A marine research group surveys the deep-sea floor from its own ship and needs an untethered, battery-driven underwater vehicle for this. It will build the vehicles itself, for its own expeditions. On one dive the vehicle maps with side-scan and high-frequency sonar, profiles the sediment, takes photographs, searches for metal and logs the water. These instruments, about 70 kg in all, are already chosen.

The vehicle works from polar to tropical seas and stands on deck in full sun between dives. It must hold a level survey line close to the bottom and turn at low speed. If power or commands fail, it must come up and float by itself. The crew charges it and reads its data without opening anything pressure-tight. Single units must be exchangeable at sea with hand tools.

This is a premium product: a lost vehicle costs more than careful building. The group has a general workshop and electronics bench, and can order castings, forgings, mouldings, sheet work, machining, composites, coatings and subsea components from outside firms.

| Target or limit | Value |
|---|---|
| Number built | 2 a year |
| Working depth | 6000 m (600 bar) |
| Range on one charge | 250 km at 1 m/s |
| Top speed | at least 1.3 m/s |
| Mass in air | at most 3000 kg |
| Deck space | 7 m long, 1.6 m wide |
| Ship's two-leg sling | 24 mm shackle pins; 49 kN on each point, up to 15° off plumb |
| Recovery eye at the bow | 25 kN, up to 30° upward; hole at least 100 mm |
| Lift when floating after a dive | at least 200 N, in 27 °C water too |
| Electrical system | 48 V |
| Group's computer modules | PC/104, 90 x 96 mm |

---

**What 600 bar and a crane ask**

Three cases size the vehicle: 60 MPa on everything dry, a slanting 49 kN pull on each lifting point, and weight in water. The last must stay within a few hundred newtons of zero while the sea grows denser on the way down.

Range sets the energy. 250 km at 1 m/s takes 69 h. Three 48 V, 180 Ah packs hold 25.9 kWh, or 373 W on average. Instruments and computers take about 140 W, which leaves 233 W for propulsion.

**The main choices**

| Question | Option | Result |
|---|---|---|
| Keeping dry | One 900 mm bore titanium hull | At the small housings' wall ratio it needs 72 mm of wall: 970 kg a metre, displacing 880 kg. It sinks empty. |
| | **Flooded frame, small housings, foam** | Chosen. About 2.1 m³ of foam at 650 kg/m³ lifts some 790 kg. |
| Housing layout | All nine in one row | 4950 mm, plus 500 mm nose and 1100 mm tail. The bow eye takes 157 mm more, so under 300 mm of the 7 m is left; sockets and valves alone need 333 mm. |
| | **Six electronics housings in pairs along the top, three batteries along the bottom** | Chosen. 5.96 m overall. |
| Steering | One propeller and rudders | Rudder force falls with speed squared, so slow turns are weak. |
| | **Four fixed thrusters** | Chosen. Differences in thrust steer. |
| Rising | Pumped ballast | 58 litres against 600 bar is 3.5 MJ before losses, and it fails with the power. |
| | **Dropped weights** | Chosen. |

The hull is a 900 mm circle with a foam hump reaching 600 mm above the axis. Foam high and batteries 154 mm below the axis keep it upright without roll control.

**Dry housings**

A 124 mm tray for boards and PC/104 modules just fits a 150 mm bore. With a 12 mm wall, hoop stress at the bore is 2 x 60 x 87²/(87² - 75²) = 467 MPa. Titanium grade 5 yields at about 830 MPa. Aluminium 6061 would need over 80 mm of wall for the same margin. The battery tubes, 230 mm bore and 19 mm wall, reach 455 MPa.

Plastic liners and straps keep the titanium off the aluminium saddles. Disc springs keep the straps tight as the tubes shrink.

**Down with two weights, up with none**

A round weight takes the vehicle down and is dropped near the bottom. The oblong one, about 59 kg in water, stays for the survey and is dropped to come home.

Each hangs on a cross pin. An actuator pushes the pin shut and a clutch holds it; without current or orders, a spring draws it. The spring gives 13 N/mm x 57 mm = 740 N shut. After 27 of the 30 mm stroke it still has 390 N, against an estimated 330 N of friction. Closing needs 740 + 330 = 1070 N; the actuator gives 1400 N. A 16 mm safety pin through each weight guards the crew until the vehicle is in the water. It is drawn before the slings let go, as the vehicle sinks with its weights on.

**Four canted thrusters**

The pods lie along the 21° tail cone. This costs 7 % of the thrust, but each thrust line passes about 1.25 m from mid-length. A parallel pod with its propeller in the same place would have 0.27 m.

With 0.72 m² of frontal area and an assumed drag coefficient of 0.3, 1.3 m/s needs 187 N, or 50 N from each pod. At half efficiency that is 130 W at the shaft, or 1.9 N m at about 650 rpm. The direct-drive motor gives 3 N m up to 1000 rpm, so no gearbox is needed. A pair of 6003 bearings takes thrust both ways.

Each pod is full of oil, which a sprung diaphragm holds about 0.1 bar above the sea. Its aluminium walls and shaft seal therefore carry almost no pressure difference.

**Hanging from two posts**

At 15° the sling pulls 12.7 kN sideways. Where the post leaves the deck, 260 mm below the pin, a 52 mm section carries 239 MPa in bending and 22 MPa in tension. Below deck the post thickens to 70 mm. A shoe spreads its load onto two yokes under the top stringers' flanges, so a plumb lift presses on the frame instead of pulling its threads. The yokes bear only on their last 12 mm, beside the stringers' legs. Across the whole flange, a slanting pull would bend it to an estimated 260 MPa, against about 275 at yield and under half that beside welds. The yokes' M10 screws get only 10 N m, or they would bend the flange into the 1 mm gap. The foam has clearance round the post.

**Foam that shrinks**

At depth the foam shrinks 0.64 % against the frame. The blocks' bolt holes are 10 to 16 mm for M8 bolts, and nine disc springs under each head follow the foam. Long sonar arrays are fixed by one screw and slide at the others.

**Materials and processes for two a year**

No mould pays at this volume, so shapes are cut from stock, plate or foam blanks, or printed.

| Pieces | Material | Process and what it asks |
|---|---|---|
| Stringers, bars | aluminium 6061-T6 | sawn, welded; tapped after welding |
| Ring frames, bulkheads, trusses | aluminium 6061-T6 | laser-cut flat plate |
| Housings, posts | titanium grade 5 | turned; round forms |
| Yokes, shoes | titanium grade 5 | sawn from flat bar, drilled; yokes milled on top, to bear at their ends |
| Hull blocks | syntactic foam | routed from bonded blanks, painted |
| Pod bodies | aluminium 6061-T6 | turned, hard anodised |
| Propellers | PA12 | printed; both hands without tooling |
| Fins | phenolic laminate | profiled from plate |
| Weights, keel plates | mild steel S235 | sawn, turned or laser-cut, painted |
| Release block, pin, coupler | acetal, stainless 316, phosphor bronze | sawn or turned, drilled |

Motors, actuators, packs, sensors, subsea connectors, relief valves, bearings and seals are bought.

**Cables**

Four drives at 7.7 A and 3.5 A for the rest make about 35 A at 48 V. Each pack has a 25 A fuse. Power and data run in branched harnesses along the side trusses: battery cables to starboard, the trunk mainly to port. Sensors use RS-485; camera and sonar data use Ethernet. Deck units have service loops, so they are plugged outside the hull.

**Assembly and service**

The frame is welded first. Yokes, releases, batteries and electronics go in through its open sides and the posts from above, then keel plates and thrusters. Deck foam comes down over the posts. Side trusses, belly, flanks and tail follow, and the weights go in last. For service, the flank blocks over one truss come off, then the truss, once its cable ties are cut. With its plugs and straps undone, a housing leaves sideways. Each pod has its own connector and clamp.

**Check against the brief**

| Target | Verdict |
|---|---|
| 2 a year | Met: no dedicated moulds |
| 6000 m | To be tested; tube stress 467 MPa against 830, and an estimated 2 x 1.24 x 60 x (115/65)² = 466 at the battery caps' middle port |
| 250 km | Missed on the estimate: at 1 m/s the shafts need 237 W before motor losses, and 233 W is left; the drag is to be tested. With motors and drives at an assumed 80 %, (237/0.8 + 140) W x 69.4 h = 30.3 kWh: the packs must grow to at least 211 Ah each, plus a reserve to be set once drag and capacity in the cold are measured, which costs longer tubes and hull, more foam and at least 42 h of charging |
| 1.3 m/s | To be tested in water |
| 3000 kg | To be summed again once the packs' size is set: about 2610 kg now, by piece, and an estimated 2760 kg with 211 Ah packs |
| 7 x 1.6 m | Met: 5.96 x 1.38 m; three packs, each about 109 mm longer, make it about 6.3 m |
| Lifting, 49 kN at 15° | The posts' 25 mm holes take the pins; strength to be tested: titanium stays below 280 MPa under load, plus about 84 in the shoe from its shrink fit, but the stringer flanges need a proof load. A 15° pull midway between aft and sideways, 9 kN each way, puts 47.3/4 + 9 x 560/(2 x 280) + 9 x 560/(2 x 356) = 27.9 kN on one end of a yoke. It presses 15 mm from the stringer's leg and bends an estimated 110 mm of flange to 27900 x 15/(110 x 12²/6) = 159 MPa, against about 275 at yield; that length ends 33 mm from the nearest welded plate. Diagonally opposite, the other yoke's end is drawn off its flange with 9 + 7.1 - 11.8 = 4.3 kN, which its two M10 screws carry, each tightened to about 5 kN. A sideways pull puts an estimated (12.7 x 560 + 47.3 x 65)/(2 x 114) = 45 kN on each of two M16 shoe screws, so they must be A4-70 or stronger |
| Bow eye | Hole met, 112 mm; 25 kN to be tested, with 31 kN on each of four M16 screws |
| 200 N afloat | To be tested; estimate 245 N at 27 °C |
| 48 V, PC/104 | Met: 48 V packs, and a 124 mm tray takes the 90 x 96 mm modules |
| Instruments on one dive | All fitted and wired; working together to be tested. The survey instruments come to about 46 kg in the model, and to 67 kg only with the echo sounders, Doppler log, depth sensor, modem, mast and beacon. The group must confirm which of these its 70 kg covers, as heavier ones need more foam |
| Polar to tropical seas | To be tested; diving adds an estimated 22 to 36 kg of lift, which the ascent weight's 59 kg covers |
| Charging and data without opening | No housing is opened: one deck socket serves both. Its sealing cap comes out first, so the socket must be bought pressure-tight without it |
| Level line, slow turns | To be tested in water |
| Rising without power or commands | To be tested; the spring's 390 N late in its stroke against about 330 N of friction |
| Full sun on deck | To be tested; a pod's oil swells an estimated 25 ml, and its diaphragm gives 50 ml |
| Exchange at sea with hand tools | Missed for the batteries, to be tested for the rest: a battery weighs about 125 kg, or an estimated 141 kg with the larger pack, and also needs a hoist, which can't reach over it inside the frame. A deck cradle must hold the round hull, with a beam that lifts the battery from its saddles and carries it out sideways, once any electronics housings over it are out; the beam's reach and the strength of both are to be worked out |
| Cost | Not costed |

These weak spots stay open, and the group has yet to agree to the charging time and the weights left behind. A foam density error of 10 kg/m³ shifts lift by 206 N, so blocks are weighed and the vehicle is trimmed in a tank. Charging 540 Ah at 15 A takes 36 h. The release spring has little margin over friction late in its stroke: that friction must be measured at 600 bar and in the cold before building, and a stronger spring and actuator fitted if it nears 390 N. Each dive leaves two weights on the seabed, and a shallower survey needs a shorter ascent weight.

**Still open**

The model that follows doesn't have these yet, and both hold up its release:

- deck cradle and battery beam
- larger packs, which set the hull's length

design.py (build123d, millimetres) builds the pieces and their assembly, and ends with product, the parts list, where each made piece names the folder of its shop programs. Its other words: bodies: what moves as one, the first standing still; joins: how the copies of a body hold; joints: a tree, each at 0 in the pose drawn; springs: their two ends; cables: drawn only; order: each copy with the way it comes from, and how far; show: about six seconds of the product at work; stands: false if it is held, hung or bolted down; mounted: what a wall, door or bench holds; yearly: how many are made in a year; spec: the ratings, loads, sizes and flows of such a product; drives: what moves each axis; balances: it walks, flies, swims or balances; harnesses: wires and cables with their ends, holds and runs, cut to length. Part 1 of 4:

FILE: design.py
"""Klavesin-1R deep-water survey vehicle. The hull's datum is the nose, on the axis: y runs aft, x to port, z up."""

import functools
import math
from collections import namedtuple

from build123d import *


# ---- Hull
AXIS_Z = 690  # the lower fin just reaches the floor
HULL_R = 450
HUMP_R, HUMP_Z, HUMP_X = 325, 275, 320  # the foam hump along the back
BILGE_Z = -392  # lower edge of the flanks
SEAM = 4
SPACER_T, SPACER_SINK = 25, 3
NOSE_L, NOSE_FULLNESS, CHEEK_FULLNESS = 500, 2.25, 1.95
NOSE_MID_Z, NOSE_FLAT = 150, (150, 205)  # middle and half sizes of the flat on the nose
STERN_Y = 4700
TAIL_KNEE, TAIL_ANGLE, TAIL_BLEND, TAIL_END = 4644, 21, 1200, 5450
TAIL_CAP_L = 150
DECK_SEAMS, DECK_SPACERS = (NOSE_L, 1710, 2320, 2700, 3020, 3970, STERN_Y), (1710, 2700)
FLANK_SEAMS, FLANK_SPACERS = (NOSE_L, 1150, 1710, 2320, 3020, 3390, STERN_Y), (3390,)
FLOOD_SLOTS, FLOOD_SLOT_X, FLOOD_SLOT_Z = {1: 1740, 3: 2700, 4: 3410, 5: 3970}, -300, 304  # flank: how far aft the shoulder seam is opened over it
BELLY_SEAMS = (NOSE_L, 1810, 3300, STERN_Y)
HUMP_TAPER = ((3960, 322, 600), (4110, 321, 593), (4260, 317, 567), (4410, 309, 524), (4560, 294, 474), (4710, 266, 419))  # y, half width, top

# ---- Frame
FRAME_X, FRAME_TOP, FRAME_LOW = 205, 320, -330
PLATE_T, ANGLE_LEG, WELD_ROOM = 12, 70, 8
INNER_X, INNER_TOP, INNER_LOW = FRAME_X - PLATE_T, FRAME_TOP - PLATE_T, FRAME_LOW + PLATE_T
FRAME_MID = (FRAME_TOP + FRAME_LOW) / 2
STRINGER_Y = (NOSE_L + PLATE_T, STERN_Y - PLATE_T)
RING_Y = [1054 + 980 * k for k in range(4)]
WINDOW = (246, 500, 50)  # width, height and corner of the opening in a ring frame
BAYS = (NOSE_L, *RING_Y, STERN_Y)
TRUSS_T, BRACE_W, RAIL_H, RAIL_Z = 8, 55, 40, (5, 157)  # a bolted truss braces each side of each bay
TRUSS_SCREW_IN, TRUSS_SCREW_UP, HEAD_POCKET = (30, 120), 285, (25, 12)
SIDE_X = FRAME_X + TRUSS_T
KEEL_Y, KEEL_T, KEEL_PLATES = 650, 15, 9  # so many plates make it swim level, and just buoyant, at 600 bar with its ascent weight
KEEL_STUD_X, KEEL_STUD_L = 165, 180  # room for one plate more
MOUNT_H, MOUNT_GRIP = 10, 2.5  # cable tie mounts
BAR_W, BAR_T = 50, 15
BOW_Y, BROW_Z, CHIN_Z = 110, 430, -242  # the faces that the three centre blocks of the nose lie on
BEAM_Y, BEAM_H = 32, 50
BOW_TIE_Y, BOW_BOLT_X = 285, 137
BOOM_W, BOOM_WALL, BOOM_HOLE_Y = 100, 8, 5320

# ---- Foam bolts and flood holes
LONG_GRIP, SHORT_GRIP, WASHER_T, BOLT_WELL = 86, 46, 2, 32
FOAM_SHRINK = 0.0064  # at 600 bar, against the frame: a long grip loses 0.55, and its disc springs still press with 1.2 kN
INSERTS = {5: (10, 25), 8: (16, 30)}  # thread inside: thread outside and length of the inserts in the foam
DECK_BOLTS = ((155, 1596), (180, 1754), (180, 2378), (180, 2655), (180, 2883), (180, 3393), (180, 4200))  # x, y
FLANK_BOLTS = [(y, 288) for y in (563, 971, 1800, 2205, 2928, 4136, 4534)]  # y, z
RAIL_BOLTS = [(y, RAIL_Z[1]) for y in (1286, 1584, 2502)] + [(y, RAIL_Z[0]) for y in (3160, 3284, 3587, 3840)]
BILGE_BOLTS = [(y, -295) for y in (700, 1480, 1960, 2670, 3200, 3650, 4400)]
DECK_SCREWS = ((165, 600), (165, 2250))  # from inside
BELLY_BOLTS = [(165, y) for y in (580, 1700, 1980, 3150, 3480, 4520)]
CHEEK_BOLTS = ((240, 322), (145, 26), (449, 26))
FACE_BOLT_Z = (315, 80, -14)
DECK_VENTS = [(0, 674, 25), (0, 956, 25), (0, 1914, 25)] + [(s * x, y, 12) for s in (-1, 1) for x, y in ((99, 731), (99, 872), (236, 1033), (236, 1166), (68, 1178))]
SHOULDER_HOLES, SHOULDER_HOLE_X = [(y, 335) for y in (2800, 3250, 3570, 3840, 4050)], 280  # y, z
FLANK_VENTS = ((1310, -160), (1600, -160), (2695, -85))  # y, z
FLANK_HOLES, FLANK_HOLE_X = [(865, -35)], 410  # y, z
CABLE_HOLE, TWIN_CABLE_HOLE = 32, 50  # for one plug, and for two

# ---- Fittings. A seat is the face under a flange, with z pointing out to sea.
AFT, FORE, PORT, DOWN = Rot(-90, 0, 0), Rot(90, 0, 0), Rot(0, 90, 0), Rot(180, 0, 0)
Seat = namedtuple("Seat", "place flange body depth screws", defaults=(3,))
FLANGE_T, FLANGE_GRIP, FLANGE_THREAD = 12, 6, 15
FLANGE_HOLE, TRIM_COVER_HOLE = 5.5, 6.2  # for M5; the trim covers' screws move inward with the foam
SEAT_ROOM = 2  # under a flanged body, so that the shrinking foam doesn't press it against its screws
MAST = Seat(Pos(0, 790, 588), 156, 80, 60)
DECK_PLUG = Seat(Pos(0, 1320, 588), 150, 80, 60)
CTD = Seat(Pos(0, 2150, 586), 90, 50, 50, 2)
MODEM = Seat(Pos(0, 2890, 588), 142, 80, 70, 2)
CHARGING_SOCKET = Seat(Pos(0, 3290, 590), 116, 70, 40)
BEACON = Seat(Pos(0, 168, 550) * Rot(23, 0, 0) * Pos(0, 0, -12), 130, 80, 50)
DEPTH_SENSOR = Seat(Pos(0, 426, 586), 134, 80, 60)
BOW_SOUNDER = Seat(Pos(0, 11, 18) * FORE, 140, 96, 60)
CHEEK_SOUNDERS = [Seat(Pos(s * 313, 150, -206) * Rot(0, 0, s * 52) * Rot(117, 0, 0) * Rot(0, 0, 90) * Pos(0, 0, -22), 140, 96, 60) for s in (-1, 1)]
TRIM_POCKETS = [Seat(Pos(s * 428, 1320, 0) * Rot(0, s * 90, 0), 200, 160, 76, 4) for s in (-1, 1)]
ANODE_STUDS, ANODE_STUD_L, ANODE_STUD_END = [(2515, 0), (4247, -80)], (250, 230), 10  # they reach the trusses, and so bond the anodes to the frame
ROUND_ANODES = [Seat(Pos(s * 438, *ANODE_STUDS[0]) * Rot(0, s * 90, 0), 90, 0, 0, 0) for s in (-1, 1)]
CAMERA = Seat(Pos(0, KEEL_Y, -426) * DOWN, 140, 100, 130)
PROFILER = Seat(Pos(0, 4130, -426) * DOWN, 200, 160, 96)
DOPPLER_LOG = Seat(Pos(0, 4370, -426) * DOWN, 190, 150, 170)
LAMP = Seat(Pos(0, 4570, -416) * DOWN, 130, 90, 110)
LOG_BORE = DOPPLER_LOG.body + 8
WELL_Y, WELL_D, WELL_DEPTH, WELL_RIM = 1590, 185, 98, 12
# A flush panel in the starboard flank. Its first screw locates it; at the others the foam slides under it, and its pocket has play (y, z) for that.
Panel = namedtuple("Panel", "y z floor screws lead play")
HF_ARRAY = Panel((750, 840), (-200, -5), -385, ((795, -25), (795, -180)), (795, -100), (1, 2))
SIDE_SCAN = Panel((3045, 4030), (-160, -55), -400, ((3600, -108), (3200, -108), (3980, -108)), (3110, -108), (4, 1))
STERN_ANODE = Panel((4212, 4282), (-168, 8), -405, (), None, (2, 2))
PANEL_CORNER = 11
SLIDE_SLOT, SLIDE_TRAVEL, SLIDE_WASHER, SLIDE_SHOULDER = 8, 10, 14, 10  # 6 of play each way, where the flanks move by 2.9
SCALLOP_X, SCALLOP_R, SCALLOP_H, SCALLOP_Y = 90, 110, 15, 60  # two vents in the nose panel's lower edge
FINDER_Y, FINDER_Z, FINDER_R, FINDER_L, FINDER_BOLT_X = 22, -168, 68, 460, 100
EYE_Y, EYE_Z, EYE_T, EYE_R, EYE_HOLE, EYE_BASE, EYE_ROUND = -75, 385, 40, 82, 112, 120, 8
EYE_BOLT_X = (-60, -20, 20, 60)  # M16: 31 kN each when 25 kN pulls 30 degrees upward
HOOD_Y, HOOD_T = (2000, 2315), 2
HOOD_LINE = [(-100, 1), (-76, 1, 4), (0, 164, 48), (76, 1, 4), (100, 1)]
HOOD_HOLES, HOOD_SLIDES = ([(x, y) for x in (-90, 90)] for y in (25, 290))  # the deck slides 1.7 under its aft end
LEVER_X, LEVER_Z, LEVER_Y, LEVER_D = -212, 548, (850, 1230), 36
RECESS_Y, RECESS_W, RECESS_Z = (618, 915), 66, 470
FOOT_SCREW_Y = (735, 805)
STANCHION = Pos(LEVER_X, 1495, 480)
CORD_POSTS = [Pos(-205, 3090, 512), Pos(165, 390, 535), Pos(210, 1823, 508), Pos(210, 2560, 508), Pos(210, 3090, 508)]
CORD_HOLE_Z = 42

# ---- Lifting gear
POST_Y, POST_D, POST_PIN_Z, POST_EYE_T, POST_EYE_L = (1100, 4040), 52, 868, 38, 72
YOKE_W, YOKE_T, YOKE_Y = 80, 40, (-140, 140)  # a yoke before and behind each post
YOKE_BOLTS = [(x, y) for x in (-160, 160) for y in (-20, 20)]
YOKE_RELIEF = (125, 178, 1)  # from x to x, and depth: a yoke bears only beside the stringer's leg, and its screws get 10 N m
COLLAR_Z, COLLAR_D, COLLAR_H, SLEEVE_D, SLEEVE_Z = 588, 90, 20, 62, (655, 815)
POST_FOOT_D, POST_GRIP, POST_HEAD = 70, 0.08, (78, 12)  # shrunk into its shoe, with a head under it
SHOE_W, SHOE_L, SHOE_T, SHOE_BOLT_X = 130, 360, 50, (-45, 45)
LIFT_LOAD, SLING_ANGLE = 49000, 15  # on each post, and how far off plumb the sling may pull

# ---- Tail. Fin and pod are laid out from the cone's surface: u runs aft along it, v stands off it.
QUARTERS = [Rot(0, a, 0) for a in (0, 90, 180, 270)]  # upper, port, lower, starboard
ROOT_Y, FIN_T, FIN_ROUND, ROOT_V = 4740, 15, 6, 40
FIN_KNEE_Y, FIN_NOTCH, FIN_END_Y = 5230, (5350, 473), 5665
STRAP_L, STRAP_V, STRAP_T = 620, (3, 80), 8
ROOT_BOLTS = [(50 + 125 * k, v) for v in (20, 60) for k in range(5)]
TAB_OUTLINE, TAB_T = [(5610, 476, 3), (5800, 520, 10), (5800, 660, 10), (5680, 683, 20), (5610, 683, 3)], 3
TAB_HOLES = [(5636, 550), (5636, 655)]
POD_U, POD_V, POD_R, POD_ROUND = 305, 195, 60, 33
CLAMP_S, CLAMP_W, CLAMP_T, CLAMP_BAND, CLAMP_GAP, CLAMP_BOLT, CRADLE_BOLT = 205, 30, 10, 8, 1, 82, 101

# ---- Thruster, along its own z from the pod's nose
NOSE_S, TUBE_S, CONE_S, POD_END = 60, (125, 341), (410, 510), 580
CONE_R = (40.6, 27)  # at the seal cone's joint and at its end
SEAL_BORE_R, SPIGOT_L, STATOR_GRIP = 54.5, 25, 0.09  # the tube is shrunk onto the stator
STATOR_S, STATOR_R, ROTOR_R, WINDING_L = (172, 292), 54, 27, 14
FRONT_BEARING_S, REAR_BEARING_S, CIRCLIP_S, DRIVE_PIN_S = 141, 500, 520, 588
HUB_S, SHAFT_END, SPINNER_END, SPINNER_SEAT = (583, 633), 630, 700, 660
POD_RING_S = (142.3, 323.7, 515)  # O-rings
POD_SOCKET, POD_SOCKET_H = Pos(0, -POD_R + 3, 364) * FORE, 20
POD_ANODE, POD_ANODE_T = Pos(0, -POD_R + 2, 397) * FORE, 10
OIL_PORT, BLEED_PORT = (Pos(POD_R - 2, 0, s) * PORT for s in (98, 386))
POD_SCREWS = [Rot(0, 0, a) * Pos(POD_R, 0, s) * PORT for s in (TUBE_S[0] + 8, TUBE_S[1] - 8) for a in (0, 120, 240)]
POD_NOSE_SCREWS = [Rot(0, 0, a) * Pos(48, 0, NOSE_S) * DOWN for a in (60, 180, 300)]
POD_CONE_SCREWS = [Rot(0, 0, a) * Pos(31, 0, CONE_S[1]) for a in (60, 180, 300)]
RELIEF_R, RELIEF_L = SEAL_BORE_R + 1, 11  # the O-rings pass the screw holes unsqueezed
# The pod is evacuated at the bleed port and filled through the check valve, until a rod in the nose's hole finds the piston at PISTON_S.
# From there it sweeps 50 ml out and 100 ml in; the litre of oil swells 25 ml in the sun and shrinks 54 ml at depth.
SPRING_SEAT_S, PISTON_S, PISTON_SKIRT, PISTON_OUT, SPRING_POCKET_D = 8, 40, 14, 12, 50
DIAPHRAGM_R, DIAPHRAGM_ROUND = 38, 1  # the bore for a rolling diaphragm 76 x 70, and the edge that its flange lies over
Spring = namedtuple("Spring", "outer wire coils fitted free")
COMPENSATOR_SPRING = Spring(48, 2.5, 3.5, PISTON_S - SPRING_SEAT_S, 84)  # 0.13 bar as filled, 0.1 bar at depth
COVER_GRIP = 15
BLADES, PROP_PITCH = 2, 180
BLADE_ROWS = ((14, 30, 11), (50, 46, 9), (90, 46, 6), (125, 32, 3.5), (140, 14, 2.5))  # radius, chord, thickness

# ---- Pressure housings, along their own z from the outer face of the connector cap
Housing = namedtuple("Housing", "bore wall length flange spigot screw screws saddles valve")
SMALL = Housing(150, 12, 400, 20, 25, 5, 3, (100, 350), 40)
LARGE = Housing(230, 19, 700, 35, 30, 8, 6, (150, 620), 60)
CORD, GROOVE_W, GROOVE_DEPTH, GROOVE_AT = 3.53, 4.7, 2.8, (8, 17)  # O-rings to ISO 3601
PORT_X, PORT_Y, SOCKET_H = (42, 0, -42), 25, 25
TWIN_X, TWIN_Z, BATTERY_Z = 97, 166, -154
TWIN_Y = (RING_Y[0] + 400, RING_Y[2] + 400, 4220)
RIB_H, RIB_W = 3, 8  # a rib on the tube bears against each saddle
PACK_PLAY, PACK_END_D, PACK_RIM_D, CUSHION_T = 3, 206, 190, 12  # the bore closes by 0.4 a side at depth
BATTERY_Y = [y + 190 for y in RING_Y[:3]]
TWIN_SADDLE_Y = [y + step for y in TWIN_Y for step in SMALL.saddles]
BATTERY_SADDLE_Y = [y + step for y in BATTERY_Y for step in LARGE.saddles]
SADDLE_T, SADDLE_GAP, SADDLE_FOOT_X, SADDLE_SCREW_X, STRAP_SCREW_X, STRAP_EAR = 30, 2, 120, 100, 168, 25
TWIN_SADDLE_Z, TWIN_STRAP_Z, TWIN_BOLT_L, STRAP_SCREW_L = 42, (-102, -52), 180, 65
LINER_T = 4  # thicker than a rib is high, so that the titanium touches only plastic
Cradle = namedtuple("Cradle", "radius flare mouth")  # the tube's radius, the lead-in's angle, and the mouth's distance from the axis
BATTERY_CRADLE, TWIN_CRADLE = Cradle(LARGE.bore / 2 + LARGE.wall, 15, SADDLE_GAP), Cradle(SMALL.bore / 2 + SMALL.wall, 36, TWIN_SADDLE_Z)
DOWEL_D, DOWEL_L, DOWEL_DEPTH = 8, 24, 10
CAP_DOWEL = Pos(0, TWIN_CRADLE.radius - DOWEL_DEPTH, SMALL.flange / 2) * AFT
KEY_Z, KEY_T, KEY_W, KEY_FOOT, KEY_SCREW_X, KEY_PLAY = 101, 20, 28, 16, 24, 0.05  # the navigation housing's roll repeats within 0.03 degrees
DISC_STACK_H = 12  # the disc springs follow the shrinking of tubes and foam, and the straps' creep
TRAY_W, TRAY_T, TRAY_TOP, TRAY_L = 124, 3, -35, 337
TRAY_SCREWS = [(-40, -14), (40, -14)]
TRAY_LINE = [(1.5, -2), (1.5, TRAY_TOP - 1.5, 5.5), (TRAY_L - 1.5, TRAY_TOP - 1.5, 5.5), (TRAY_L - 1.5, -2)]
TRAY_RING_T, TRAY_RING_HOLE = 10, 24
BOARD_W, BOARD_L, BOARD_T, BOARD_AT, STANDOFF_H = 120, 190, 1.6, 130, 10  # BOARD_AT: its middle, from the cap
BOARD_HOLES = [(x, y) for x in (-55, 55) for y in (-70, 80)] + [(0, 80)]
PROBE_Y, PROBE_PITCH, PROBE_GAP = 89, 2.54, 1.5  # a leak probe ends so far over the bottom of the bore, where 10 to 25 ml reach it
PACK_PROBE = (20, 17, 6)  # width, height, thickness
MODULE_AT = 281
MODULE_HOLES = [(-40, -42.86), (40, -42.86), (-36.2, 42.86), (37.46, 42.86)]  # PC/104

# ---- Ballast release, from the top of its deck
# The sea is denser at 600 bar by more than the vehicle shrinks: it gains 22 kg of lift from a polar surface, and 36 kg from a tropical one.
# The ascent weight, 59 kg in water, covers that and leaves it afloat by 25 kg or more; it is sawn shorter for a shallower dive.
BALLAST_Y = (RING_Y[1] + 126, 900)
WEIGHT_R, WEIGHT_H, HANDLE_X = 90, 120, 60
ASCENT_WEIGHT_W, ASCENT_WEIGHT_L, GUIDE_T, GUIDE_X = 150, 480, 15, 95
CANISTER_R, CANISTER_WALL, CANISTER_H = 100, 6, 115
BALLAST_DECK_L = 2 * CANISTER_R + 24
SAFETY_D, SAFETY_GRIP, SAFETY_Y, SAFETY_Z, SAFETY_DROP, SAFETY_TRAVEL = 16, 200, 30, -104, 1, 240  # a released weight sinks by SAFETY_DROP onto its safety pin
RELEASE_PIN_Y, RELEASE_PIN_Z, RELEASE_STROKE, BLOCK_W, BLOCK_H = -9.5, 34, 30, 90, 68
RELEASE_SPRING = Spring(48, 5.5, 8, 69, 126)  # 740 N shut, and 390 N as the weight lets go, against 330 N of friction on the pin
PIN_TIP_X, PIN_TAPER_L = -18, 7  # the tip is out of the coupler's way 3 mm before the stroke ends
CHAMBER_X, CHAMBER_D, PLUNGER_T, PILOT_L = 15, 50, 4, 3
PLUNGER_X = CHAMBER_X + RELEASE_SPRING.fitted
BLOCK_X, BLOCK_SCREW_Y = (-25, PLUNGER_X + PLUNGER_T + RELEASE_STROKE + PILOT_L), 28
ACTUATOR_FLANGE = (62, 70, 6)
ACTUATOR_SCREWS = [Pos(x, y, BLOCK_X[1]) for x in (-24, 24) for y in (-28, 28)]
ACTUATOR_SOCKET = Pos(-85, 0, 160) * Rot(0, -90, 0)  # on top of its motor
HANGER_SPRING = Spring(30, 5, 7, 55, 70)  # 750 N, set by the hanger bolt's shoulder; the ascent weight hangs on it with 660 N in air
COUPLER_END_Z, COUPLER_COLLAR_Z, COUPLER_R, STEM_R = -62, -24, 12, 8
HANGER_SHOULDER, HANGER_WASHER_T, HANGER_BORE = 60, 3, 34
HANGER_SEAT_Z = COUPLER_END_Z - HANGER_SHOULDER + HANGER_WASHER_T

BASE = (Align.CENTER, Align.CENTER, Align.MIN)
TOP = (Align.CENTER, Align.CENTER, Align.MAX)
PITCH = {3: 0.5, 4: 0.7, 5: 0.8, 6: 1, 8: 1.25, 10: 1.5, 12: 1.75, 16: 2, 20: 2.5, 24: 3, 36: 2}
CAP_HEAD = {3: (5.5, 2.5), 4: (7, 3), 5: (8.5, 4), 6: (10, 5), 8: (13, 6), 10: (16, 8), 12: (18, 10), 16: (24, 14)}  # ISO 4762: head, key
COUNTERSINK = {4: (4.5, 9.2, 8.96, 2.5), 5: (5.5, 11.4, 11.2, 3)}  # ISO 10642: hole, countersink, head, key
BUTTON_HEAD = {4: (7.6, 2.2, 2.5), 6: (10.5, 3.3, 4)}  # ISO 7380: head, height, key
SHOULDER_SCREW = {6: (10, 4.5, 3, 5, 9.5), 12: (18, 9, 6, 10, 16)}  # ISO 7379: head, height, key, thread, thread's length


# ---- Sketches and features that many pieces share
def outline(points, plane=Plane.XY):
    """A closed outline through (x, y) corners; a third number rounds that corner."""
    with BuildSketch(plane) as sketch:
        Polygon(*[p[:2] for p in points], align=None)
        for x, y, radius in (p for p in points if len(p) == 3):
            fillet(sketch.vertices().sort_by_distance((x, y, 0))[0], radius)
    return sketch.sketch


def half_section(points):
    """The (r, z) outline of a turned piece."""
    return outline(points, Plane.XZ)


def bent_section(line, thickness, plane):
    """The section of a sheet that is bent along a centre line of (x, y, bend radius) corners."""
    ways = [(Vector(*b[:2]) - Vector(*a[:2])).normalized() for a, b in zip(line, line[1:])]
    sides = {-1: [], 1: []}
    for point, before, after in zip(line, ways[:1] + ways, ways + ways[-1:]):
        mitre = Vector(0, 0, 1).cross(before + after) / (1 + before.dot(after))
        for side, corners in sides.items():
            at = Vector(*point[:2]) + mitre * side * thickness / 2
            corners.append((at.X, at.Y, *[r - math.copysign(thickness / 2, side * before.cross(after).Z) for r in point[2:]]))
    return outline(sides[-1] + sides[1][::-1], plane)


def across(y):
    """The plane across the hull at y; its normal points forward."""
    return Plane.XZ.offset(-y)


def slab(x, y, z, mode=Mode.ADD):
    with Locations((x[0], y[0], z[0])):
        Box(x[1] - x[0], y[1] - y[0], z[1] - z[0], align=Align.MIN, mode=mode)


def drill(places, d, depth, above=0):
    """Holes that go down the -z of each place, and clear what lies above it."""
    if places:
        with Locations(*[place * Pos(0, 0, above) for place in places]):
            Cylinder(d / 2, depth + above, align=TOP, mode=Mode.SUBTRACT)


def tap(places, d, depth, above=0):
    """Blind tapped holes, drilled three pitches past the thread."""
    drill(places, d, depth, above)
    drill(places, d - PITCH[d], depth + 3 * PITCH[d])


def insert_holes(places, size):
    outer, length = INSERTS[size]
    tap(places, outer, length + 1)


def cone_seats(places, d, angle):
    """What a drill's point or a countersink leaves under each place."""
    if places:
        with Locations(*places):
            Cone(0, d / 2, d / 2 / math.tan(math.radians(angle / 2)), align=TOP, mode=Mode.SUBTRACT)


def countersunk_holes(places, size, depth):
    drill(places, COUNTERSINK[size][0], depth)
    cone_seats(places, COUNTERSINK[size][1], 90)


def within(places, span):
    return [place for place in places if span[0] < place.position.Y < span[1]]


def block_span(seams, index, spacers=()):
    front, back = seams[index : index + 2]
    return front + (SPACER_T / 2 + SEAM if front in spacers else SEAM / 2), back - (SPACER_T / 2 if back in spacers else SEAM / 2)


def cone_r(y):
    return HULL_R - (y - TAIL_KNEE) * math.tan(math.radians(TAIL_ANGLE))


def on_cone(u, v):
    """The (y, radius) of a point of the fin's layout."""
    c, s = math.cos(math.radians(TAIL_ANGLE)), math.sin(math.radians(TAIL_ANGLE))
    return ROOT_Y + u * c + v * s, cone_r(ROOT_Y) - u * s + v * c


def off_cone(y, v):
    """The (y, radius) of the point at y that stands v off the cone."""
    return y, cone_r(y) + v / math.cos(math.radians(TAIL_ANGLE))


def bolt_circle(seat):
    return [Rot(0, 0, 360 * k / seat.screws) * Pos(seat.flange / 2 - 8, 0, 0) for k in range(seat.screws)]


def flange_holes(places, d=FLANGE_HOLE):
    drill(places, d, 0, FLANGE_GRIP)
    drill([place * Pos(0, 0, FLANGE_GRIP) for place in places], 10, 0, 100)


def cut_seat(seat, cable=CABLE_HOLE, room=SEAT_ROOM):
    """The recess for a fitting's flange, the room for its body, its screw holes and its cable way."""
    drill([seat.place], seat.flange + 2, 0, 40)
    if seat.body:
        drill([seat.place], seat.body + 2, seat.depth + room)
    if cable:
        drill([seat.place], cable, 300)
    insert_holes([seat.place * hole for hole in bolt_circle(seat)], 5)


def shrink_hole(foot, feet):
    """The hole for an M8 bolt that lets a block shrink toward the middle of all its bolts."""
    middle = sum((other.position for other in feet), Vector()) / len(feet)
    return 8 + 2 * math.ceil(FOAM_SHRINK * (foot.position - middle).length)


def bolt_wells(feet, grip=LONG_GRIP, others=()):
    """Loose holes with deep wells for the foam bolts; feet lie on the frame, and others are the block's further bolts."""
    for foot in feet:
        drill([foot], shrink_hole(foot, [*feet, *others]), 0, grip)
    drill([foot * Pos(0, 0, grip) for foot in feet], BOLT_WELL, 0, 260)


def on_side(points, side=-1, x=FRAME_X):
    return [Pos(side * x, y, z) * Rot(0, side * 90, 0) for y, z in points]


def rounded(u, v, radius, plane):
    return outline([(u[0], v[0], radius), (u[1], v[0], radius), (u[1], v[1], radius), (u[0], v[1], radius)], plane)


def panel_pocket(panel):
    spans = [(low - play, high + play) for (low, high), play in zip((panel.y, panel.z), panel.play)]
    return rounded(*spans, PANEL_CORNER + 1, Plane.YZ.offset(panel.floor))


DECK_FEET = [Pos(s * x, y, FRAME_TOP) for x, y in DECK_BOLTS for s in (-1, 1)]
BELLY_FEET = [Pos(s * x, y, FRAME_LOW) * DOWN for x, y in BELLY_BOLTS for s in (-1, 1)]
BROW_FEET = [Pos(s * BOW_BOLT_X, BOW_TIE_Y, BROW_Z) for s in (-1, 1)]
CHIN_FEET = [Pos(s * BOW_BOLT_X, BOW_TIE_Y, CHIN_Z) * DOWN for s in (-1, 1)]
FACE_FEET = [Pos(s * BOW_BOLT_X, BOW_Y, z) * FORE for z in FACE_BOLT_Z for s in (-1, 1)]
QUARTER_FEET = on_side(((4800, 230), (5150, 130)), 1, FIN_T / 2)
RAIL_TIES = {name: on_side([(y, z) for y in ys], -side, -FRAME_X) for name, side, z, ys in (  # clear of where the braces cross
    ("starboard lower", -1, RAIL_Z[0], (1425, 1755, 1915, 2405, 2650, 3385, 3715, 3875, 4470)), ("starboard upper", -1, RAIL_Z[1], (2405, 2650)),
    ("port lower", 1, RAIL_Z[0], (1425, 1755, 1915, 2160, 3385, 3715, 4470)), ("port upper", 1, RAIL_Z[1], (935, 1490, 1700, 1945, 2405, 2650, 2895)))}
WINDOW_TIES = [Pos(-55, 0, FRAME_MID + WINDOW[1] / 2) * DOWN] + [Pos(s * WINDOW[0] / 2, 0, z) * Rot(0, -s * 90, 0) for s, z in ((-1, 150), (1, 150), (-1, 40), (1, -110))]
TRUSS_SCREWS = [(y, FRAME_MID + s * TRUSS_SCREW_UP) for front, back in zip(BAYS, BAYS[1:]) for step in TRUSS_SCREW_IN for y in (front + step, back - step) for s in (-1, 1)]
DECK_SCREW_FEET = [Pos(s * x, y, FRAME_TOP) for x, y in DECK_SCREWS for s in (-1, 1)]
KEEL_FEET = [Pos(s * KEEL_STUD_X, KEEL_Y, INNER_LOW) for s in (-1, 1)]


def anode_nuts(k):
    return [on_side([ANODE_STUDS[k]], side, FRAME_X + ANODE_STUD_L[k] - ANODE_STUD_END)[0] for side in (-1, 1)]


def stud_nuts(side):
    """One nut locks each stud to its truss, and one backs its anode: no foam lies in either joint."""
    backs = (-ROUND_ANODES[0].place.position.X, -STERN_ANODE.floor)
    return on_side(ANODE_STUDS, side, SIDE_X) + [on_side([stud], side, x)[0] * DOWN for stud, x in zip(ANODE_STUDS, backs)]


def flank_feet(side):
    return on_side(FLANK_BOLTS + BILGE_BOLTS, side) + on_side(RAIL_BOLTS, side, SIDE_X)


# ---- The skin. Foam blocks are all drawn from the hull's datum.
@functools.cache
def hull_body():
    with BuildPart() as hull:
        revolve(outline([(0, NOSE_L), (HULL_R, NOSE_L), (HULL_R, TAIL_KNEE, TAIL_BLEND), (cone_r(TAIL_END), TAIL_END), (0, TAIL_END)], Plane.ZY), Axis.Y)
    return hull.part


def nose_section(sweep):
    """The nose's outline, which swells from its flat (sweep 0) to the hull and hump (sweep 90)."""
    ahead = abs(math.cos(math.radians(sweep))) ** (2 / NOSE_FULLNESS)
    y, blend = NOSE_L * (1 - ahead), 24 + 150 * ahead
    points = []
    for angle in range(-90, 270, 6):
        c, s = math.cos(math.radians(angle)), math.sin(math.radians(angle))
        hull, hump = (rise * s + math.sqrt(r**2 - (rise * c) ** 2) for r, rise in ((HULL_R, -NOSE_MID_Z), (HUMP_R, HUMP_Z - NOSE_MID_Z)))
        full = max(hull, hump) + max(blend - abs(hull - hump), 0) ** 2 / (4 * blend)  # the shoulder's crease fades toward the nose
        fullness = NOSE_FULLNESS + (CHEEK_FULLNESS - NOSE_FULLNESS) * c**4
        swell = (1 - ahead**fullness) ** (1 / fullness)
        power = 5 if s > 0 else 3
        flat = (abs(c / NOSE_FLAT[0]) ** power + abs(s / NOSE_FLAT[1]) ** power) ** (-1 / power)
        radius = flat + (full - flat) * swell
        points.append(Vector(radius * c, y, NOSE_MID_Z + radius * s))
    return Face(Wire([Edge.make_spline(points, periodic=True, parameters=list(range(len(points) + 1)))]))


@functools.cache
def nose_body():
    with BuildPart() as nose:
        loft([nose_section(sweep) for sweep in (1, 7, 14, 22, 31, 40, 49, 58, 67, 76, 84, 90)])
    return nose.part


@functools.cache
def hump_body():
    with BuildPart() as hump:
        with Locations(Pos(0, NOSE_L, HUMP_Z) * AFT * Rot(0, 0, 90)):
            Cylinder(HUMP_R, DECK_SEAMS[-2] + 10 - NOSE_L, align=BASE)
    return hump.part


def hump_section(y, half, top):
    with BuildSketch(across(y)) as section:
        with BuildLine():
            ThreePointArc((-half, FRAME_TOP), (0, top), (half, FRAME_TOP))
            Line((half, FRAME_TOP), (-half, FRAME_TOP))
        make_face()
    return section.sketch


@functools.cache
def hump_taper():
    with BuildPart() as taper:
        loft([hump_section(*row) for row in HUMP_TAPER])
    return taper.part


def shoe_pocket(post):
    """Room for the shoe of a lifting post."""
    x, front, back = SHOE_W / 2 + 6, post - SHOE_L / 2 - 6, post + SHOE_L / 2 + 6
    return outline([(-x, front, 12), (x, front, 12), (x, back, 12), (-x, back, 12)], Plane.XY.offset(INNER_TOP + SHOE_T + SEAM))


def deck_block(index):
    """A block of the hump, with the bolt wells, vents and post holes that fall in it."""
    span = block_span(DECK_SEAMS, index, DECK_SPACERS)
    with BuildPart() as block:
        if span[0] > HUMP_TAPER[0][0]:
            add(hump_taper())
            slab((-HULL_R, HULL_R), span, (0, AXIS_Z), Mode.INTERSECT)
        else:
            add(hump_body())
            slab((-HUMP_X, HUMP_X), span, (FRAME_TOP, AXIS_Z), Mode.INTERSECT)
        bolt_wells(within(DECK_FEET, span), others=within(DECK_SCREW_FEET, span))
        insert_holes([foot * DOWN for foot in within(DECK_SCREW_FEET, span)], 8)
        floors = within([floor for side in (-1, 1) for floor in on_side(SHOULDER_HOLES, side, SHOULDER_HOLE_X)], span)
        drill(floors, 12, 0, 50)
        cone_seats(floors, 12, 118)
        for x, y, d in DECK_VENTS:
            vent = within([Pos(x, y, FRAME_TOP) * DOWN], span)
            drill(vent, d, 300)
            if d < 25:  # opened out from below, as far as the small drill does not reach
                drill(vent, 25, 130)
                cone_seats([place * Pos(0, 0, -130) for place in vent], 25, 118)
        posts = within([Pos(0, y, COLLAR_Z) for y in POST_Y], span)
        drill(posts, POST_FOOT_D + 6, 300)  # the post never leans on the foam
        for post in POST_Y:
            extrude(shoe_pocket(post), amount=-SHOE_T, mode=Mode.SUBTRACT)
        drill(posts, COLLAR_D + 2, 0, 30)
        drill(within(CORD_POSTS, span), 24, 0, 50)
        insert_holes(within(CORD_POSTS, span), 8)
    return block.part


def lever_recess():
    with BuildSketch(Plane.XY.offset(RECESS_Z)) as floor:
        with Locations((LEVER_X, sum(RECESS_Y) / 2)):
            SlotOverall(RECESS_Y[1] - RECESS_Y[0], RECESS_W, rotation=90)
    return floor.sketch


def hood_flat():
    front, back = HOOD_Y[0] - 5, DECK_SEAMS[2] + 12
    return outline([(-120, front, 12), (120, front, 12), (120, back, 12), (-120, back, 12)], Plane.XY.offset(CTD.place.position.Z))


def make_mast_deck():
    with BuildPart() as block:
        add(deck_block(0))
        cut_seat(MAST)
        cut_seat(DECK_PLUG)
        well = [Pos(0, WELL_Y, HUMP_Z + HUMP_R)]
        drill(well, WELL_D, WELL_DEPTH, 1)
        fillet(block.edges(Select.LAST).filter_by(GeomType.BSPLINE), WELL_RIM)
        drill(well, CABLE_HOLE, 300)  # drain
        extrude(lever_recess(), amount=100, mode=Mode.SUBTRACT)
        insert_holes([Pos(LEVER_X, y, RECESS_Z) for y in FOOT_SCREW_Y], 5)
        drill([STANCHION], 72, 0, 90)
        insert_holes([STANCHION], 8)
    return block.part


def make_probe_deck():
    with BuildPart() as block:
        add(deck_block(1))
        extrude(hood_flat(), amount=20, mode=Mode.SUBTRACT)
        cut_seat(CTD)
        insert_holes([Pos(x, HOOD_Y[0] + y, CTD.place.position.Z) for x, y in HOOD_HOLES + HOOD_SLIDES], 5)
    return block.part


def make_middle_deck():
    return deck_block(2)


def make_modem_deck():
    with BuildPart() as block:
        add(deck_block(3))
        cut_seat(MODEM)
    return block.part


def make_aft_deck():
    with BuildPart() as block:
        add(deck_block(4))
        cut_seat(CHARGING_SOCKET, cable=TWIN_CABLE_HOLE)
    return block.part


def make_stern_deck():
    return deck_block(5)


def make_deck_spacer():
    with BuildPart() as spacer:
        with BuildSketch():
            with Locations((0, HUMP_Z - FRAME_TOP)):
                Circle(HUMP_R - SPACER_SINK)
            Rectangle(2 * HUMP_R, HUMP_R, align=(Align.CENTER, Align.MIN), mode=Mode.INTERSECT)
        extrude(amount=SPACER_T)
    return spacer.part


def flood_slot(index):
    return rounded((FLANK_SEAMS[index] - 15, FLOOD_SLOTS[index]), (FLOOD_SLOT_Z, FLOOD_SLOT_Z + 30), 12, Plane.YZ.offset(FLOOD_SLOT_X))


@functools.cache
def make_starboard_flank(index):
    """A flank block, with the pockets and bolt wells that fall in it."""
    span = block_span(FLANK_SEAMS, index, FLANK_SPACERS)
    with BuildPart() as block:
        add(hull_body())
        slab((-HULL_R - 1, -SIDE_X), span, (BILGE_Z, FRAME_TOP - SEAM), Mode.INTERSECT)
        bolt_wells(within(flank_feet(-1) + on_side(ANODE_STUDS, x=SIDE_X), span))
        drill(within(on_side(FLANK_VENTS, x=SIDE_X), span), 20, 0, 240)
        drill(within(on_side(FLANK_HOLES, x=FLANK_HOLE_X), span), 12, 0, 50)
        if index in FLOOD_SLOTS:
            extrude(flood_slot(index), amount=-100, mode=Mode.SUBTRACT)
        heads = [place * DOWN for place in within(on_side(TRUSS_SCREWS + ANODE_STUDS, x=SIDE_X), span)]
        drill(heads, *HEAD_POCKET)
        cone_seats([head * Pos(0, 0, -HEAD_POCKET[1]) for head in heads], HEAD_POCKET[0], 118)
        for seat in (TRIM_POCKETS[0], ROUND_ANODES[0]):
            if within([seat.place], span):
                cut_seat(seat, cable=CABLE_HOLE if seat.body else 0)
        for panel in (HF_ARRAY, SIDE_SCAN, STERN_ANODE):
            if panel.y[0] < span[1] and panel.y[1] > span[0]:
                extrude(panel_pocket(panel), amount=-100, mode=Mode.SUBTRACT)
                insert_holes(within(on_side(panel.screws, x=-panel.floor), span), 5)
                drill(within(on_side([panel.lead] if panel.lead else [], x=-panel.floor), span), CABLE_HOLE, 250)
    return block.part


def mirrored(part):
    with BuildPart() as twin:
        add(part)
        mirror(about=Plane.YZ, mode=Mode.REPLACE)
    return twin.part


def make_port_flank(index):
    return mirrored(make_starboard_flank(index))


def make_flank_spacer():
    with BuildPart() as spacer:
        with BuildSketch():
            Circle(HULL_R - SPACER_SINK)
            with Locations((-SIDE_X, BILGE_Z + SEAM)):
                Rectangle(HULL_R, FRAME_TOP - BILGE_Z - 2 * SEAM, align=(Align.MAX, Align.MIN), mode=Mode.INTERSECT)
            with Locations((SIDE_SCAN.floor + 7, sum(SIDE_SCAN.z) / 2)):
                RectangleRounded(100, SIDE_SCAN.z[1] - SIDE_SCAN.z[0] + 2, 7, align=(Align.MAX, Align.CENTER), mode=Mode.SUBTRACT)
        extrude(amount=SPACER_T / 2, both=True)
    return spacer.part


def ascent_hatch(floor=FRAME_LOW):
    x, y = GUIDE_X + 10, ASCENT_WEIGHT_L / 2 + 20
    return rounded((-x, x), (BALLAST_Y[0] - y, BALLAST_Y[0] + y), 12, Plane.XY.offset(floor))


def safety_groove(k):
    """The way of a safety pin and its ring."""
    y = BALLAST_Y[k] + SAFETY_Y
    return rounded((-SIDE_X - 12, CANISTER_R + 30), (y - 28, y + 28), 12, Plane.XY.offset(BILGE_Z - SEAM))


def make_belly(index):
    span = block_span(BELLY_SEAMS, index)
    with BuildPart() as block:
        add(hull_body())
        slab((SEAM - SIDE_X, SIDE_X - SEAM), span, (-HULL_R - 1, FRAME_LOW), Mode.INTERSECT)
        bolt_wells(within(BELLY_FEET, span), SHORT_GRIP)
        drill(within([Pos(0, BALLAST_Y[1], FRAME_LOW)], span), 2 * CANISTER_R + 20, 130)
        for pocket in (ascent_hatch(), safety_groove(0), safety_groove(1)):
            extrude(pocket, amount=-130, mode=Mode.SUBTRACT)
        drill(within([DOPPLER_LOG.place], span), DOPPLER_LOG.flange + 16, 100, 40)
        for seat in (CAMERA, PROFILER, LAMP):
            if within([seat.place], span):
                cut_seat(seat, cable=0)
    return block.part


@functools.cache
def make_starboard_cheek():
    with BuildPart() as cheek:
        add(nose_body())
        slab((-HULL_R - 20, -FRAME_X), (-20, NOSE_L - SEAM / 2), (-AXIS_Z, AXIS_Z), Mode.INTERSECT)
        bolt_wells(on_side(CHEEK_BOLTS[:1]), SHORT_GRIP, on_side(CHEEK_BOLTS[1:]))
        bolt_wells(on_side(CHEEK_BOLTS[1:]), LONG_GRIP, on_side(CHEEK_BOLTS[:1]))
        cut_seat(CHEEK_SOUNDERS[0], room=0)  # its ring holds a sounder on the floor
    return cheek.part


def make_port_cheek():
    return mirrored(make_starboard_cheek())


def make_brow():
    with BuildPart() as brow:
        add(nose_body())
        slab((-INNER_X + 1, INNER_X - 1), (-20, NOSE_L - SEAM / 2), (BROW_Z, AXIS_Z), Mode.INTERSECT)
        bolt_wells(BROW_FEET)
        cut_seat(BEACON)
        cut_seat(DEPTH_SENSOR)
        drill(within(CORD_POSTS, (0, NOSE_L)), 24, 0, 50)
        insert_holes(within(CORD_POSTS, (0, NOSE_L)), 8)
    return brow.part


def scallop(side):
    with BuildSketch(across(SCALLOP_Y)) as floor:
        with Locations((side * SCALLOP_X, FINDER_Z + FINDER_R + 2 + SCALLOP_H - SCALLOP_R)):
            Circle(SCALLOP_R)
    return floor.sketch


def make_nose_panel():
    with BuildPart() as panel:
        add(nose_body())
        slab((-INNER_X + 1, INNER_X - 1), (-20, BOW_Y), (FINDER_Z + FINDER_R + 2, BROW_Z - BEAM_H - 2), Mode.INTERSECT)
        bolt_wells(FACE_FEET)
        cut_seat(BOW_SOUNDER, room=0)
        for side in (-1, 1):
            extrude(scallop(side), amount=100, mode=Mode.SUBTRACT)
    return panel.part


def make_chin():
    with BuildPart() as chin:
        add(nose_body())
        slab((-INNER_X + 1, INNER_X - 1), (-20, NOSE_L - SEAM / 2), (-AXIS_Z, CHIN_Z), Mode.INTERSECT)
        bolt_wells(CHIN_FEET)
    return chin.part


def boom_rebate():
    """Room for the boom and its welds."""
    side, front, back = BOOM_W / 2 + 10, STERN_Y - 12, TAIL_END + 12
    return outline([(front, -12, 12), (back, -12, 12), (back, side, 12), (front, side, 12)], Plane.YZ.offset(side))


def make_tail_quarter():
    with BuildPart() as quarter:
        add(hull_body())
        slab((FIN_T / 2, HULL_R), (STERN_Y + WELD_ROOM, TAIL_END - SEAM), (FIN_T / 2 + 1, HULL_R), Mode.INTERSECT)
        extrude(boom_rebate(), amount=-BOOM_W, mode=Mode.SUBTRACT)
        bolt_wells(QUARTER_FEET)
    return quarter.part


def make_tail_cap():
    with BuildPart() as cap:
        rim = cone_r(TAIL_END + 20)
        revolve(half_section([(5, 0), (rim, 0), (rim, 20), (cone_r(TAIL_END + TAIL_CAP_L), TAIL_CAP_L, 80), (BOLT_WELL / 2, TAIL_CAP_L), (BOLT_WELL / 2, LONG_GRIP), (5, LONG_GRIP)]), Axis.Z)
    return cap.part


# ---- Fins
def make_fin():
    inboard, outboard = POD_V - POD_R - 0.5, POD_V + POD_R + 0.5
    with BuildPart() as fin:
        cradle = [off_cone(FIN_NOTCH[0], inboard), (*on_cone(POD_U - 2, inboard), POD_ROUND), (*on_cone(POD_U - 2, outboard), POD_ROUND), off_cone(FIN_NOTCH[0], outboard)]
        trailing = [(*FIN_NOTCH, 7), (5535, FIN_NOTCH[1], 40), (FIN_END_Y, 520, 20), (FIN_END_Y, AXIS_Z)]
        extrude(outline([on_cone(-45, ROOT_V), off_cone(FIN_NOTCH[0], ROOT_V), *cradle, *trailing, (FIN_KNEE_Y, AXIS_Z, 120), on_cone(-45, ROOT_V + 12)], Plane.YZ), amount=FIN_T / 2, both=True)
        leading = [e for e in fin.edges() if abs(e.center().X) > 1 and (e.center().Z > AXIS_Z - 20 or e.length > 400 and e.center().Z > 500)]
        fillet(leading, FIN_ROUND)
        drill(on_side([on_cone(u, v) for u, v in ROOT_BOLTS if v > ROOT_V], 1, FIN_T / 2), 6.6, FIN_T)
        drill(on_side([on_cone(POD_U + CLAMP_S, POD_V + s * bolt) for s in (-1, 1) for bolt in (CLAMP_BOLT, CRADLE_BOLT)], 1, FIN_T / 2), 6.6, FIN_T)
        drill(on_side(TAB_HOLES, 1, FIN_T / 2), 6, FIN_T)
    return fin.part


def root_strap(hole):
    with BuildPart() as strap:
        extrude(outline([(-40, STRAP_V[0], 3), (STRAP_L + 28, STRAP_V[0], 3), (STRAP_L, STRAP_V[1], 3), (0, STRAP_V[1], 3)]), amount=STRAP_T)
        drill([Pos(u, v, STRAP_T) for u, v in ROOT_BOLTS], hole, STRAP_T)
    return strap.part


def make_root_strap():
    return root_strap(6.6)


def make_tapped_root_strap():
    return root_strap(6)


def make_trim_tab():
    with BuildPart() as tab:
        extrude(outline(TAB_OUTLINE, Plane.YZ), amount=TAB_T)
        drill(on_side(TAB_HOLES, 1, TAB_T), 6.6, TAB_T)
    return tab.part


def pod_clamp(hole, gap, bolts):
    """The tapped half is screwed to the fin; the plain half stands off the fin, and so squeezes the pod."""
    foot, reach = FIN_T / 2, bolts[-1] + 10
    with BuildPart() as clamp:
        with BuildSketch() as section:
            Circle(POD_R + CLAMP_BAND)
            Rectangle(2 * (foot + CLAMP_T), 2 * reach)
            fillet([v for v in section.vertices() if v.X > 1 and 1 < abs(v.Y) < reach - 1], 7)
            Circle(POD_R, mode=Mode.SUBTRACT)
            with Locations((foot + gap, 0)):
                Rectangle(POD_R + CLAMP_BAND, 2 * reach, align=(Align.MIN, Align.CENTER), mode=Mode.INTERSECT)
        extrude(amount=CLAMP_W / 2, both=True)
        drill(on_side([(s * bolt, 0) for s in (-1, 1) for bolt in bolts], 1, foot + CLAMP_T), hole, CLAMP_T)
    return clamp.part


def make_pod_clamp():
    return pod_clamp(6.6, CLAMP_GAP, [CLAMP_BOLT])


def make_tapped_pod_clamp():
    return pod_clamp(6, 0, [CLAMP_BOLT, CRADLE_BOLT])


# ---- Lifting and towing
def make_lifting_post():
    """In one piece, with no thread; under the deck it thickens as the moment of a slanting sling grows."""
    foot, neck, sleeve, head = (d / 2 for d in (POST_FOOT_D + POST_GRIP, POST_D, SLEEVE_D, POST_HEAD[0]))
    deck, low, high, pin = (z - INNER_TOP for z in (COLLAR_Z + COLLAR_H, *SLEEVE_Z, POST_PIN_Z))
    top = pin + 34
    with BuildPart() as post:
        below = [(0, -POST_HEAD[1]), (head, -POST_HEAD[1]), (head, 0), (foot, 0), (foot, SHOE_T + 20)]
        revolve(half_section([*below, (neck, deck), (neck, low), (sleeve, low + sleeve - neck), (sleeve, high), (27, high + 6), (27, top, 14), (0, top)]), Axis.Z)
        for x in (POST_EYE_T / 2, -POST_EYE_T / 2 - 20):
            slab((x, x + 20), (-30, 30), (top - POST_EYE_L, top), Mode.SUBTRACT)
        drill(on_side([(0, pin)], 1, POST_EYE_T / 2), 25, POST_EYE_T)
    return post.part


def make_post_shoe():
    with BuildPart() as shoe:
        Box(SHOE_W, SHOE_L, SHOE_T, align=BASE)
        Hole(POST_FOOT_D / 2)
        drill([Pos(x, y, SHOE_T) for x in SHOE_BOLT_X for y in YOKE_Y], 16, SHOE_T)
    return shoe.part


def make_post_collar():
    with BuildPart() as collar:
        bore = SLEEVE_D / 2 + 2  # it lifts off over the post, with its block
        revolve(half_section([(bore, 0), (COLLAR_D / 2, 0), (COLLAR_D / 2, COLLAR_H, 4), (bore + 1, COLLAR_H), (bore, COLLAR_H - 1)]), Axis.Z)
    return collar.part

def make_shackle_bow():
    jaw = POST_EYE_T / 2 + 1
    with BuildPart() as bow:
        with BuildLine(Plane.XZ) as path:
            FilletPolyline((-jaw - 11, 14), (-jaw - 30, 155), (jaw + 30, 155), (jaw + 11, 14), radius=43)
        with BuildSketch(Plane(path.line @ 0, z_dir=path.line % 0)):
            Circle(10)
        sweep()
        with Locations(*on_side([(0, 0)], -1, jaw), *on_side([(0, 0)], 1, jaw)):
            Cylinder(25, 22, align=BASE)
        drill(on_side([(0, 0)], -1, jaw + 22), 24, 22)
        drill(on_side([(0, 0)], 1, jaw + 22), 24.5, 22)
    return bow.part


def make_shackle_pin():
    with BuildPart() as pin:
        revolve(half_section([(0, -POST_EYE_T - 46), (11, -POST_EYE_T - 46), (12, -POST_EYE_T - 45), (12, 0), (17, 0), (17, 14, 5), (0, 14)]), Axis.Z)
    return pin.part


def make_bow_eye():
    reach = EYE_Y - BEAM_Y
    with BuildPart() as eye:
        with BuildSketch() as plan:
            Polygon((-EYE_BASE, 0), (-EYE_BASE, -16), (-40, reach + 30), (40, reach + 30), (EYE_BASE, -16), (EYE_BASE, 0), align=None)
            with Locations((0, reach)):
                Circle(EYE_R)
            fillet([v for v in plan.vertices() if reach + 1 < v.Y < -17], 30)
            fillet([v for v in plan.vertices() if abs(v.Y + 16) < 0.01], 12)
            with Locations((0, reach)):
                Circle(EYE_HOLE / 2, mode=Mode.SUBTRACT)
        extrude(amount=EYE_T)
        fillet([e for e in eye.edges().filter_by(Plane.XY) if e.center().Y < -1], EYE_ROUND)
        tap([Pos(x, 0, EYE_T / 2) * AFT for x in EYE_BOLT_X], 16, 34)
    return eye.part


# ---- Deck fittings that the maker makes
def make_hood():
    with BuildPart() as hood:
        extrude(bent_section(HOOD_LINE, HOOD_T, Plane.XZ), amount=HOOD_Y[1] - HOOD_Y[0], dir=(0, 1, 0))
        drill([Pos(x, y, HOOD_T) for x, y in HOOD_HOLES], 6, HOOD_T)
        drill([Pos(x, y, HOOD_T) for x, y in HOOD_SLIDES], 10.5, HOOD_T)
    return hood.part


def make_lever_foot():
    toe, heel = Vector(0, 690 - LEVER_Y[0], 505 - LEVER_Z), Vector(0, 25, 0)
    floor = RECESS_Z - LEVER_Z
    with BuildPart() as foot:
        with Locations(Plane(toe, x_dir=(1, 0, 0), z_dir=heel - toe).location * Pos(0, 0, -29)):
            Cylinder(29, (heel - toe).length + 58, align=BASE)
        fillet(foot.edges().filter_by(GeomType.CIRCLE), 26)
        extrude(outline([(toe.Y + 10, floor), (-20, floor), (0, -12), (toe.Y + 10, toe.Z)], Plane.YZ), amount=16, both=True)
        drill([Location(FORE)], LEVER_D + 0.3, 70)
        flange_holes([Pos(0, y - LEVER_Y[0], floor) for y in FOOT_SCREW_Y])
    return foot.part


def make_lever_rod():
    length = LEVER_Y[1] - LEVER_Y[0]
    with BuildPart() as rod:
        Cylinder(LEVER_D / 2, length, align=BASE)
        tap([Pos(0, 0, length)], 10, 22)
    return rod.part


def make_rigging_screw():
    with BuildPart() as screw:
        revolve(half_section([(0, -20), (5, -20), (5, 0), (12, 0), (12, 8), (7, 14), (7, 100), (13, 115), (13, 190), (6, 205), (6, 282), (0, 282)]), Axis.Z)
        drill([Pos(0, 0, 152) * PORT], 8, 15, 15)
    return screw.part


def make_stanchion():
    with BuildPart() as stanchion:
        revolve(half_section([(0, 0), (34, 0), (34, 42, 3), (20, 42), (16, 90, 8), (0, 90)]), Axis.Z)
        drill([Pos(0, 0, LEVER_Z - STANCHION.position.Z) * FORE], 12.5, 25, 25)
        tap([Location(DOWN)], 8, 17)
    return stanchion.part


def make_cord_post():
    with BuildPart() as post:
        revolve(half_section([(0, 0), (10, 0), (10, 28), (8, 32), (8, 52, 4), (0, 52)]), Axis.Z)
        drill([Pos(0, 0, CORD_HOLE_Z) * FORE], 9, 10, 10)
        tap([Location(DOWN)], 8, 17)
    return post.part


def flange_cover(seat, hole, screw_hole=FLANGE_HOLE):
    with BuildPart() as cover:
        revolve(half_section([(hole / 2, 0), (seat.flange / 2, 0), (seat.flange / 2, FLANGE_T - 1), (seat.flange / 2 - 1, FLANGE_T), (hole / 2, FLANGE_T)]), Axis.Z)
        flange_holes(bolt_circle(seat), screw_hole)
    return cover.part


def make_sounder_ring():
    return flange_cover(BOW_SOUNDER, 86)


def make_trim_cover():
    return flange_cover(TRIM_POCKETS[0], 6.6, TRIM_COVER_HOLE)


def make_trim_weight():
    r, h = TRIM_POCKETS[0].body / 2, TRIM_POCKETS[0].depth
    with BuildPart() as weight:
        Cylinder(r, h, align=TOP)
        tap([Location()], 6, 20)
    return weight.part


# ---- Bought sensors, each drawn on its seat
def fitting(seat, crown):
    """A potted unit: its body under the flange, and the (r, z) outline of what stands above it."""
    below = [(0, -seat.depth), (seat.body / 2 - 1, -seat.depth), (seat.body / 2, 1 - seat.depth), (seat.body / 2, 0)] if seat.body else [(0, 0)]
    with BuildPart() as unit:
        revolve(half_section([*below, (seat.flange / 2, 0), *crown]), Axis.Z)
        flange_holes(bolt_circle(seat))
    return unit.part


def make_mast():
    return fitting(MAST, [(78, 34, 3), (52, 34), (52, 96, 4), (34, 96), (34, 190), (30, 194), (29, 292), (25, 296), (24, 402, 20), (0, 402)])


def make_modem():
    return fitting(MODEM, [(71, FLANGE_T), (56, FLANGE_T), (56, 198, 52), (0, 198)])


def make_deck_plug():
    with BuildPart() as plug:
        add(fitting(DECK_PLUG, [(75, 44, 3), (48, 44), (46, 62, 5), (0, 62)]))
        with Locations(Pos(0, 0, 72) * FORE):
            Torus(30, 4)  # pull ring
        with Locations((-30, -25, 60)):
            Cylinder(3, 55, align=BASE)  # locking pin
    return plug.part


def make_ctd():
    with BuildPart() as probe:
        add(fitting(CTD, [(45, FLANGE_T), (18, FLANGE_T), (18, 40), (0, 40)]))
        with Locations(Pos(0, -10, 52) * FORE):
            Cylinder(27, 290)
        drill([Pos(0, -155, 52) * FORE], 12, 60)  # conductivity cell
    return probe.part


def make_beacon():
    with BuildPart() as beacon:
        add(fitting(BEACON, [(65, 16, 2), (50, 16), (48, 10), (0, 10)]))
        with Locations((0, 0, 4)):
            with PolarLocations(25, 3, 90):
                Sphere(19)
    return beacon.part


def make_depth_sensor():
    return fitting(DEPTH_SENSOR, [(67, 14, 2), (50, 14), (48, 11), (28, 11), (26, 16), (8, 16), (8, 8), (0, 8)])
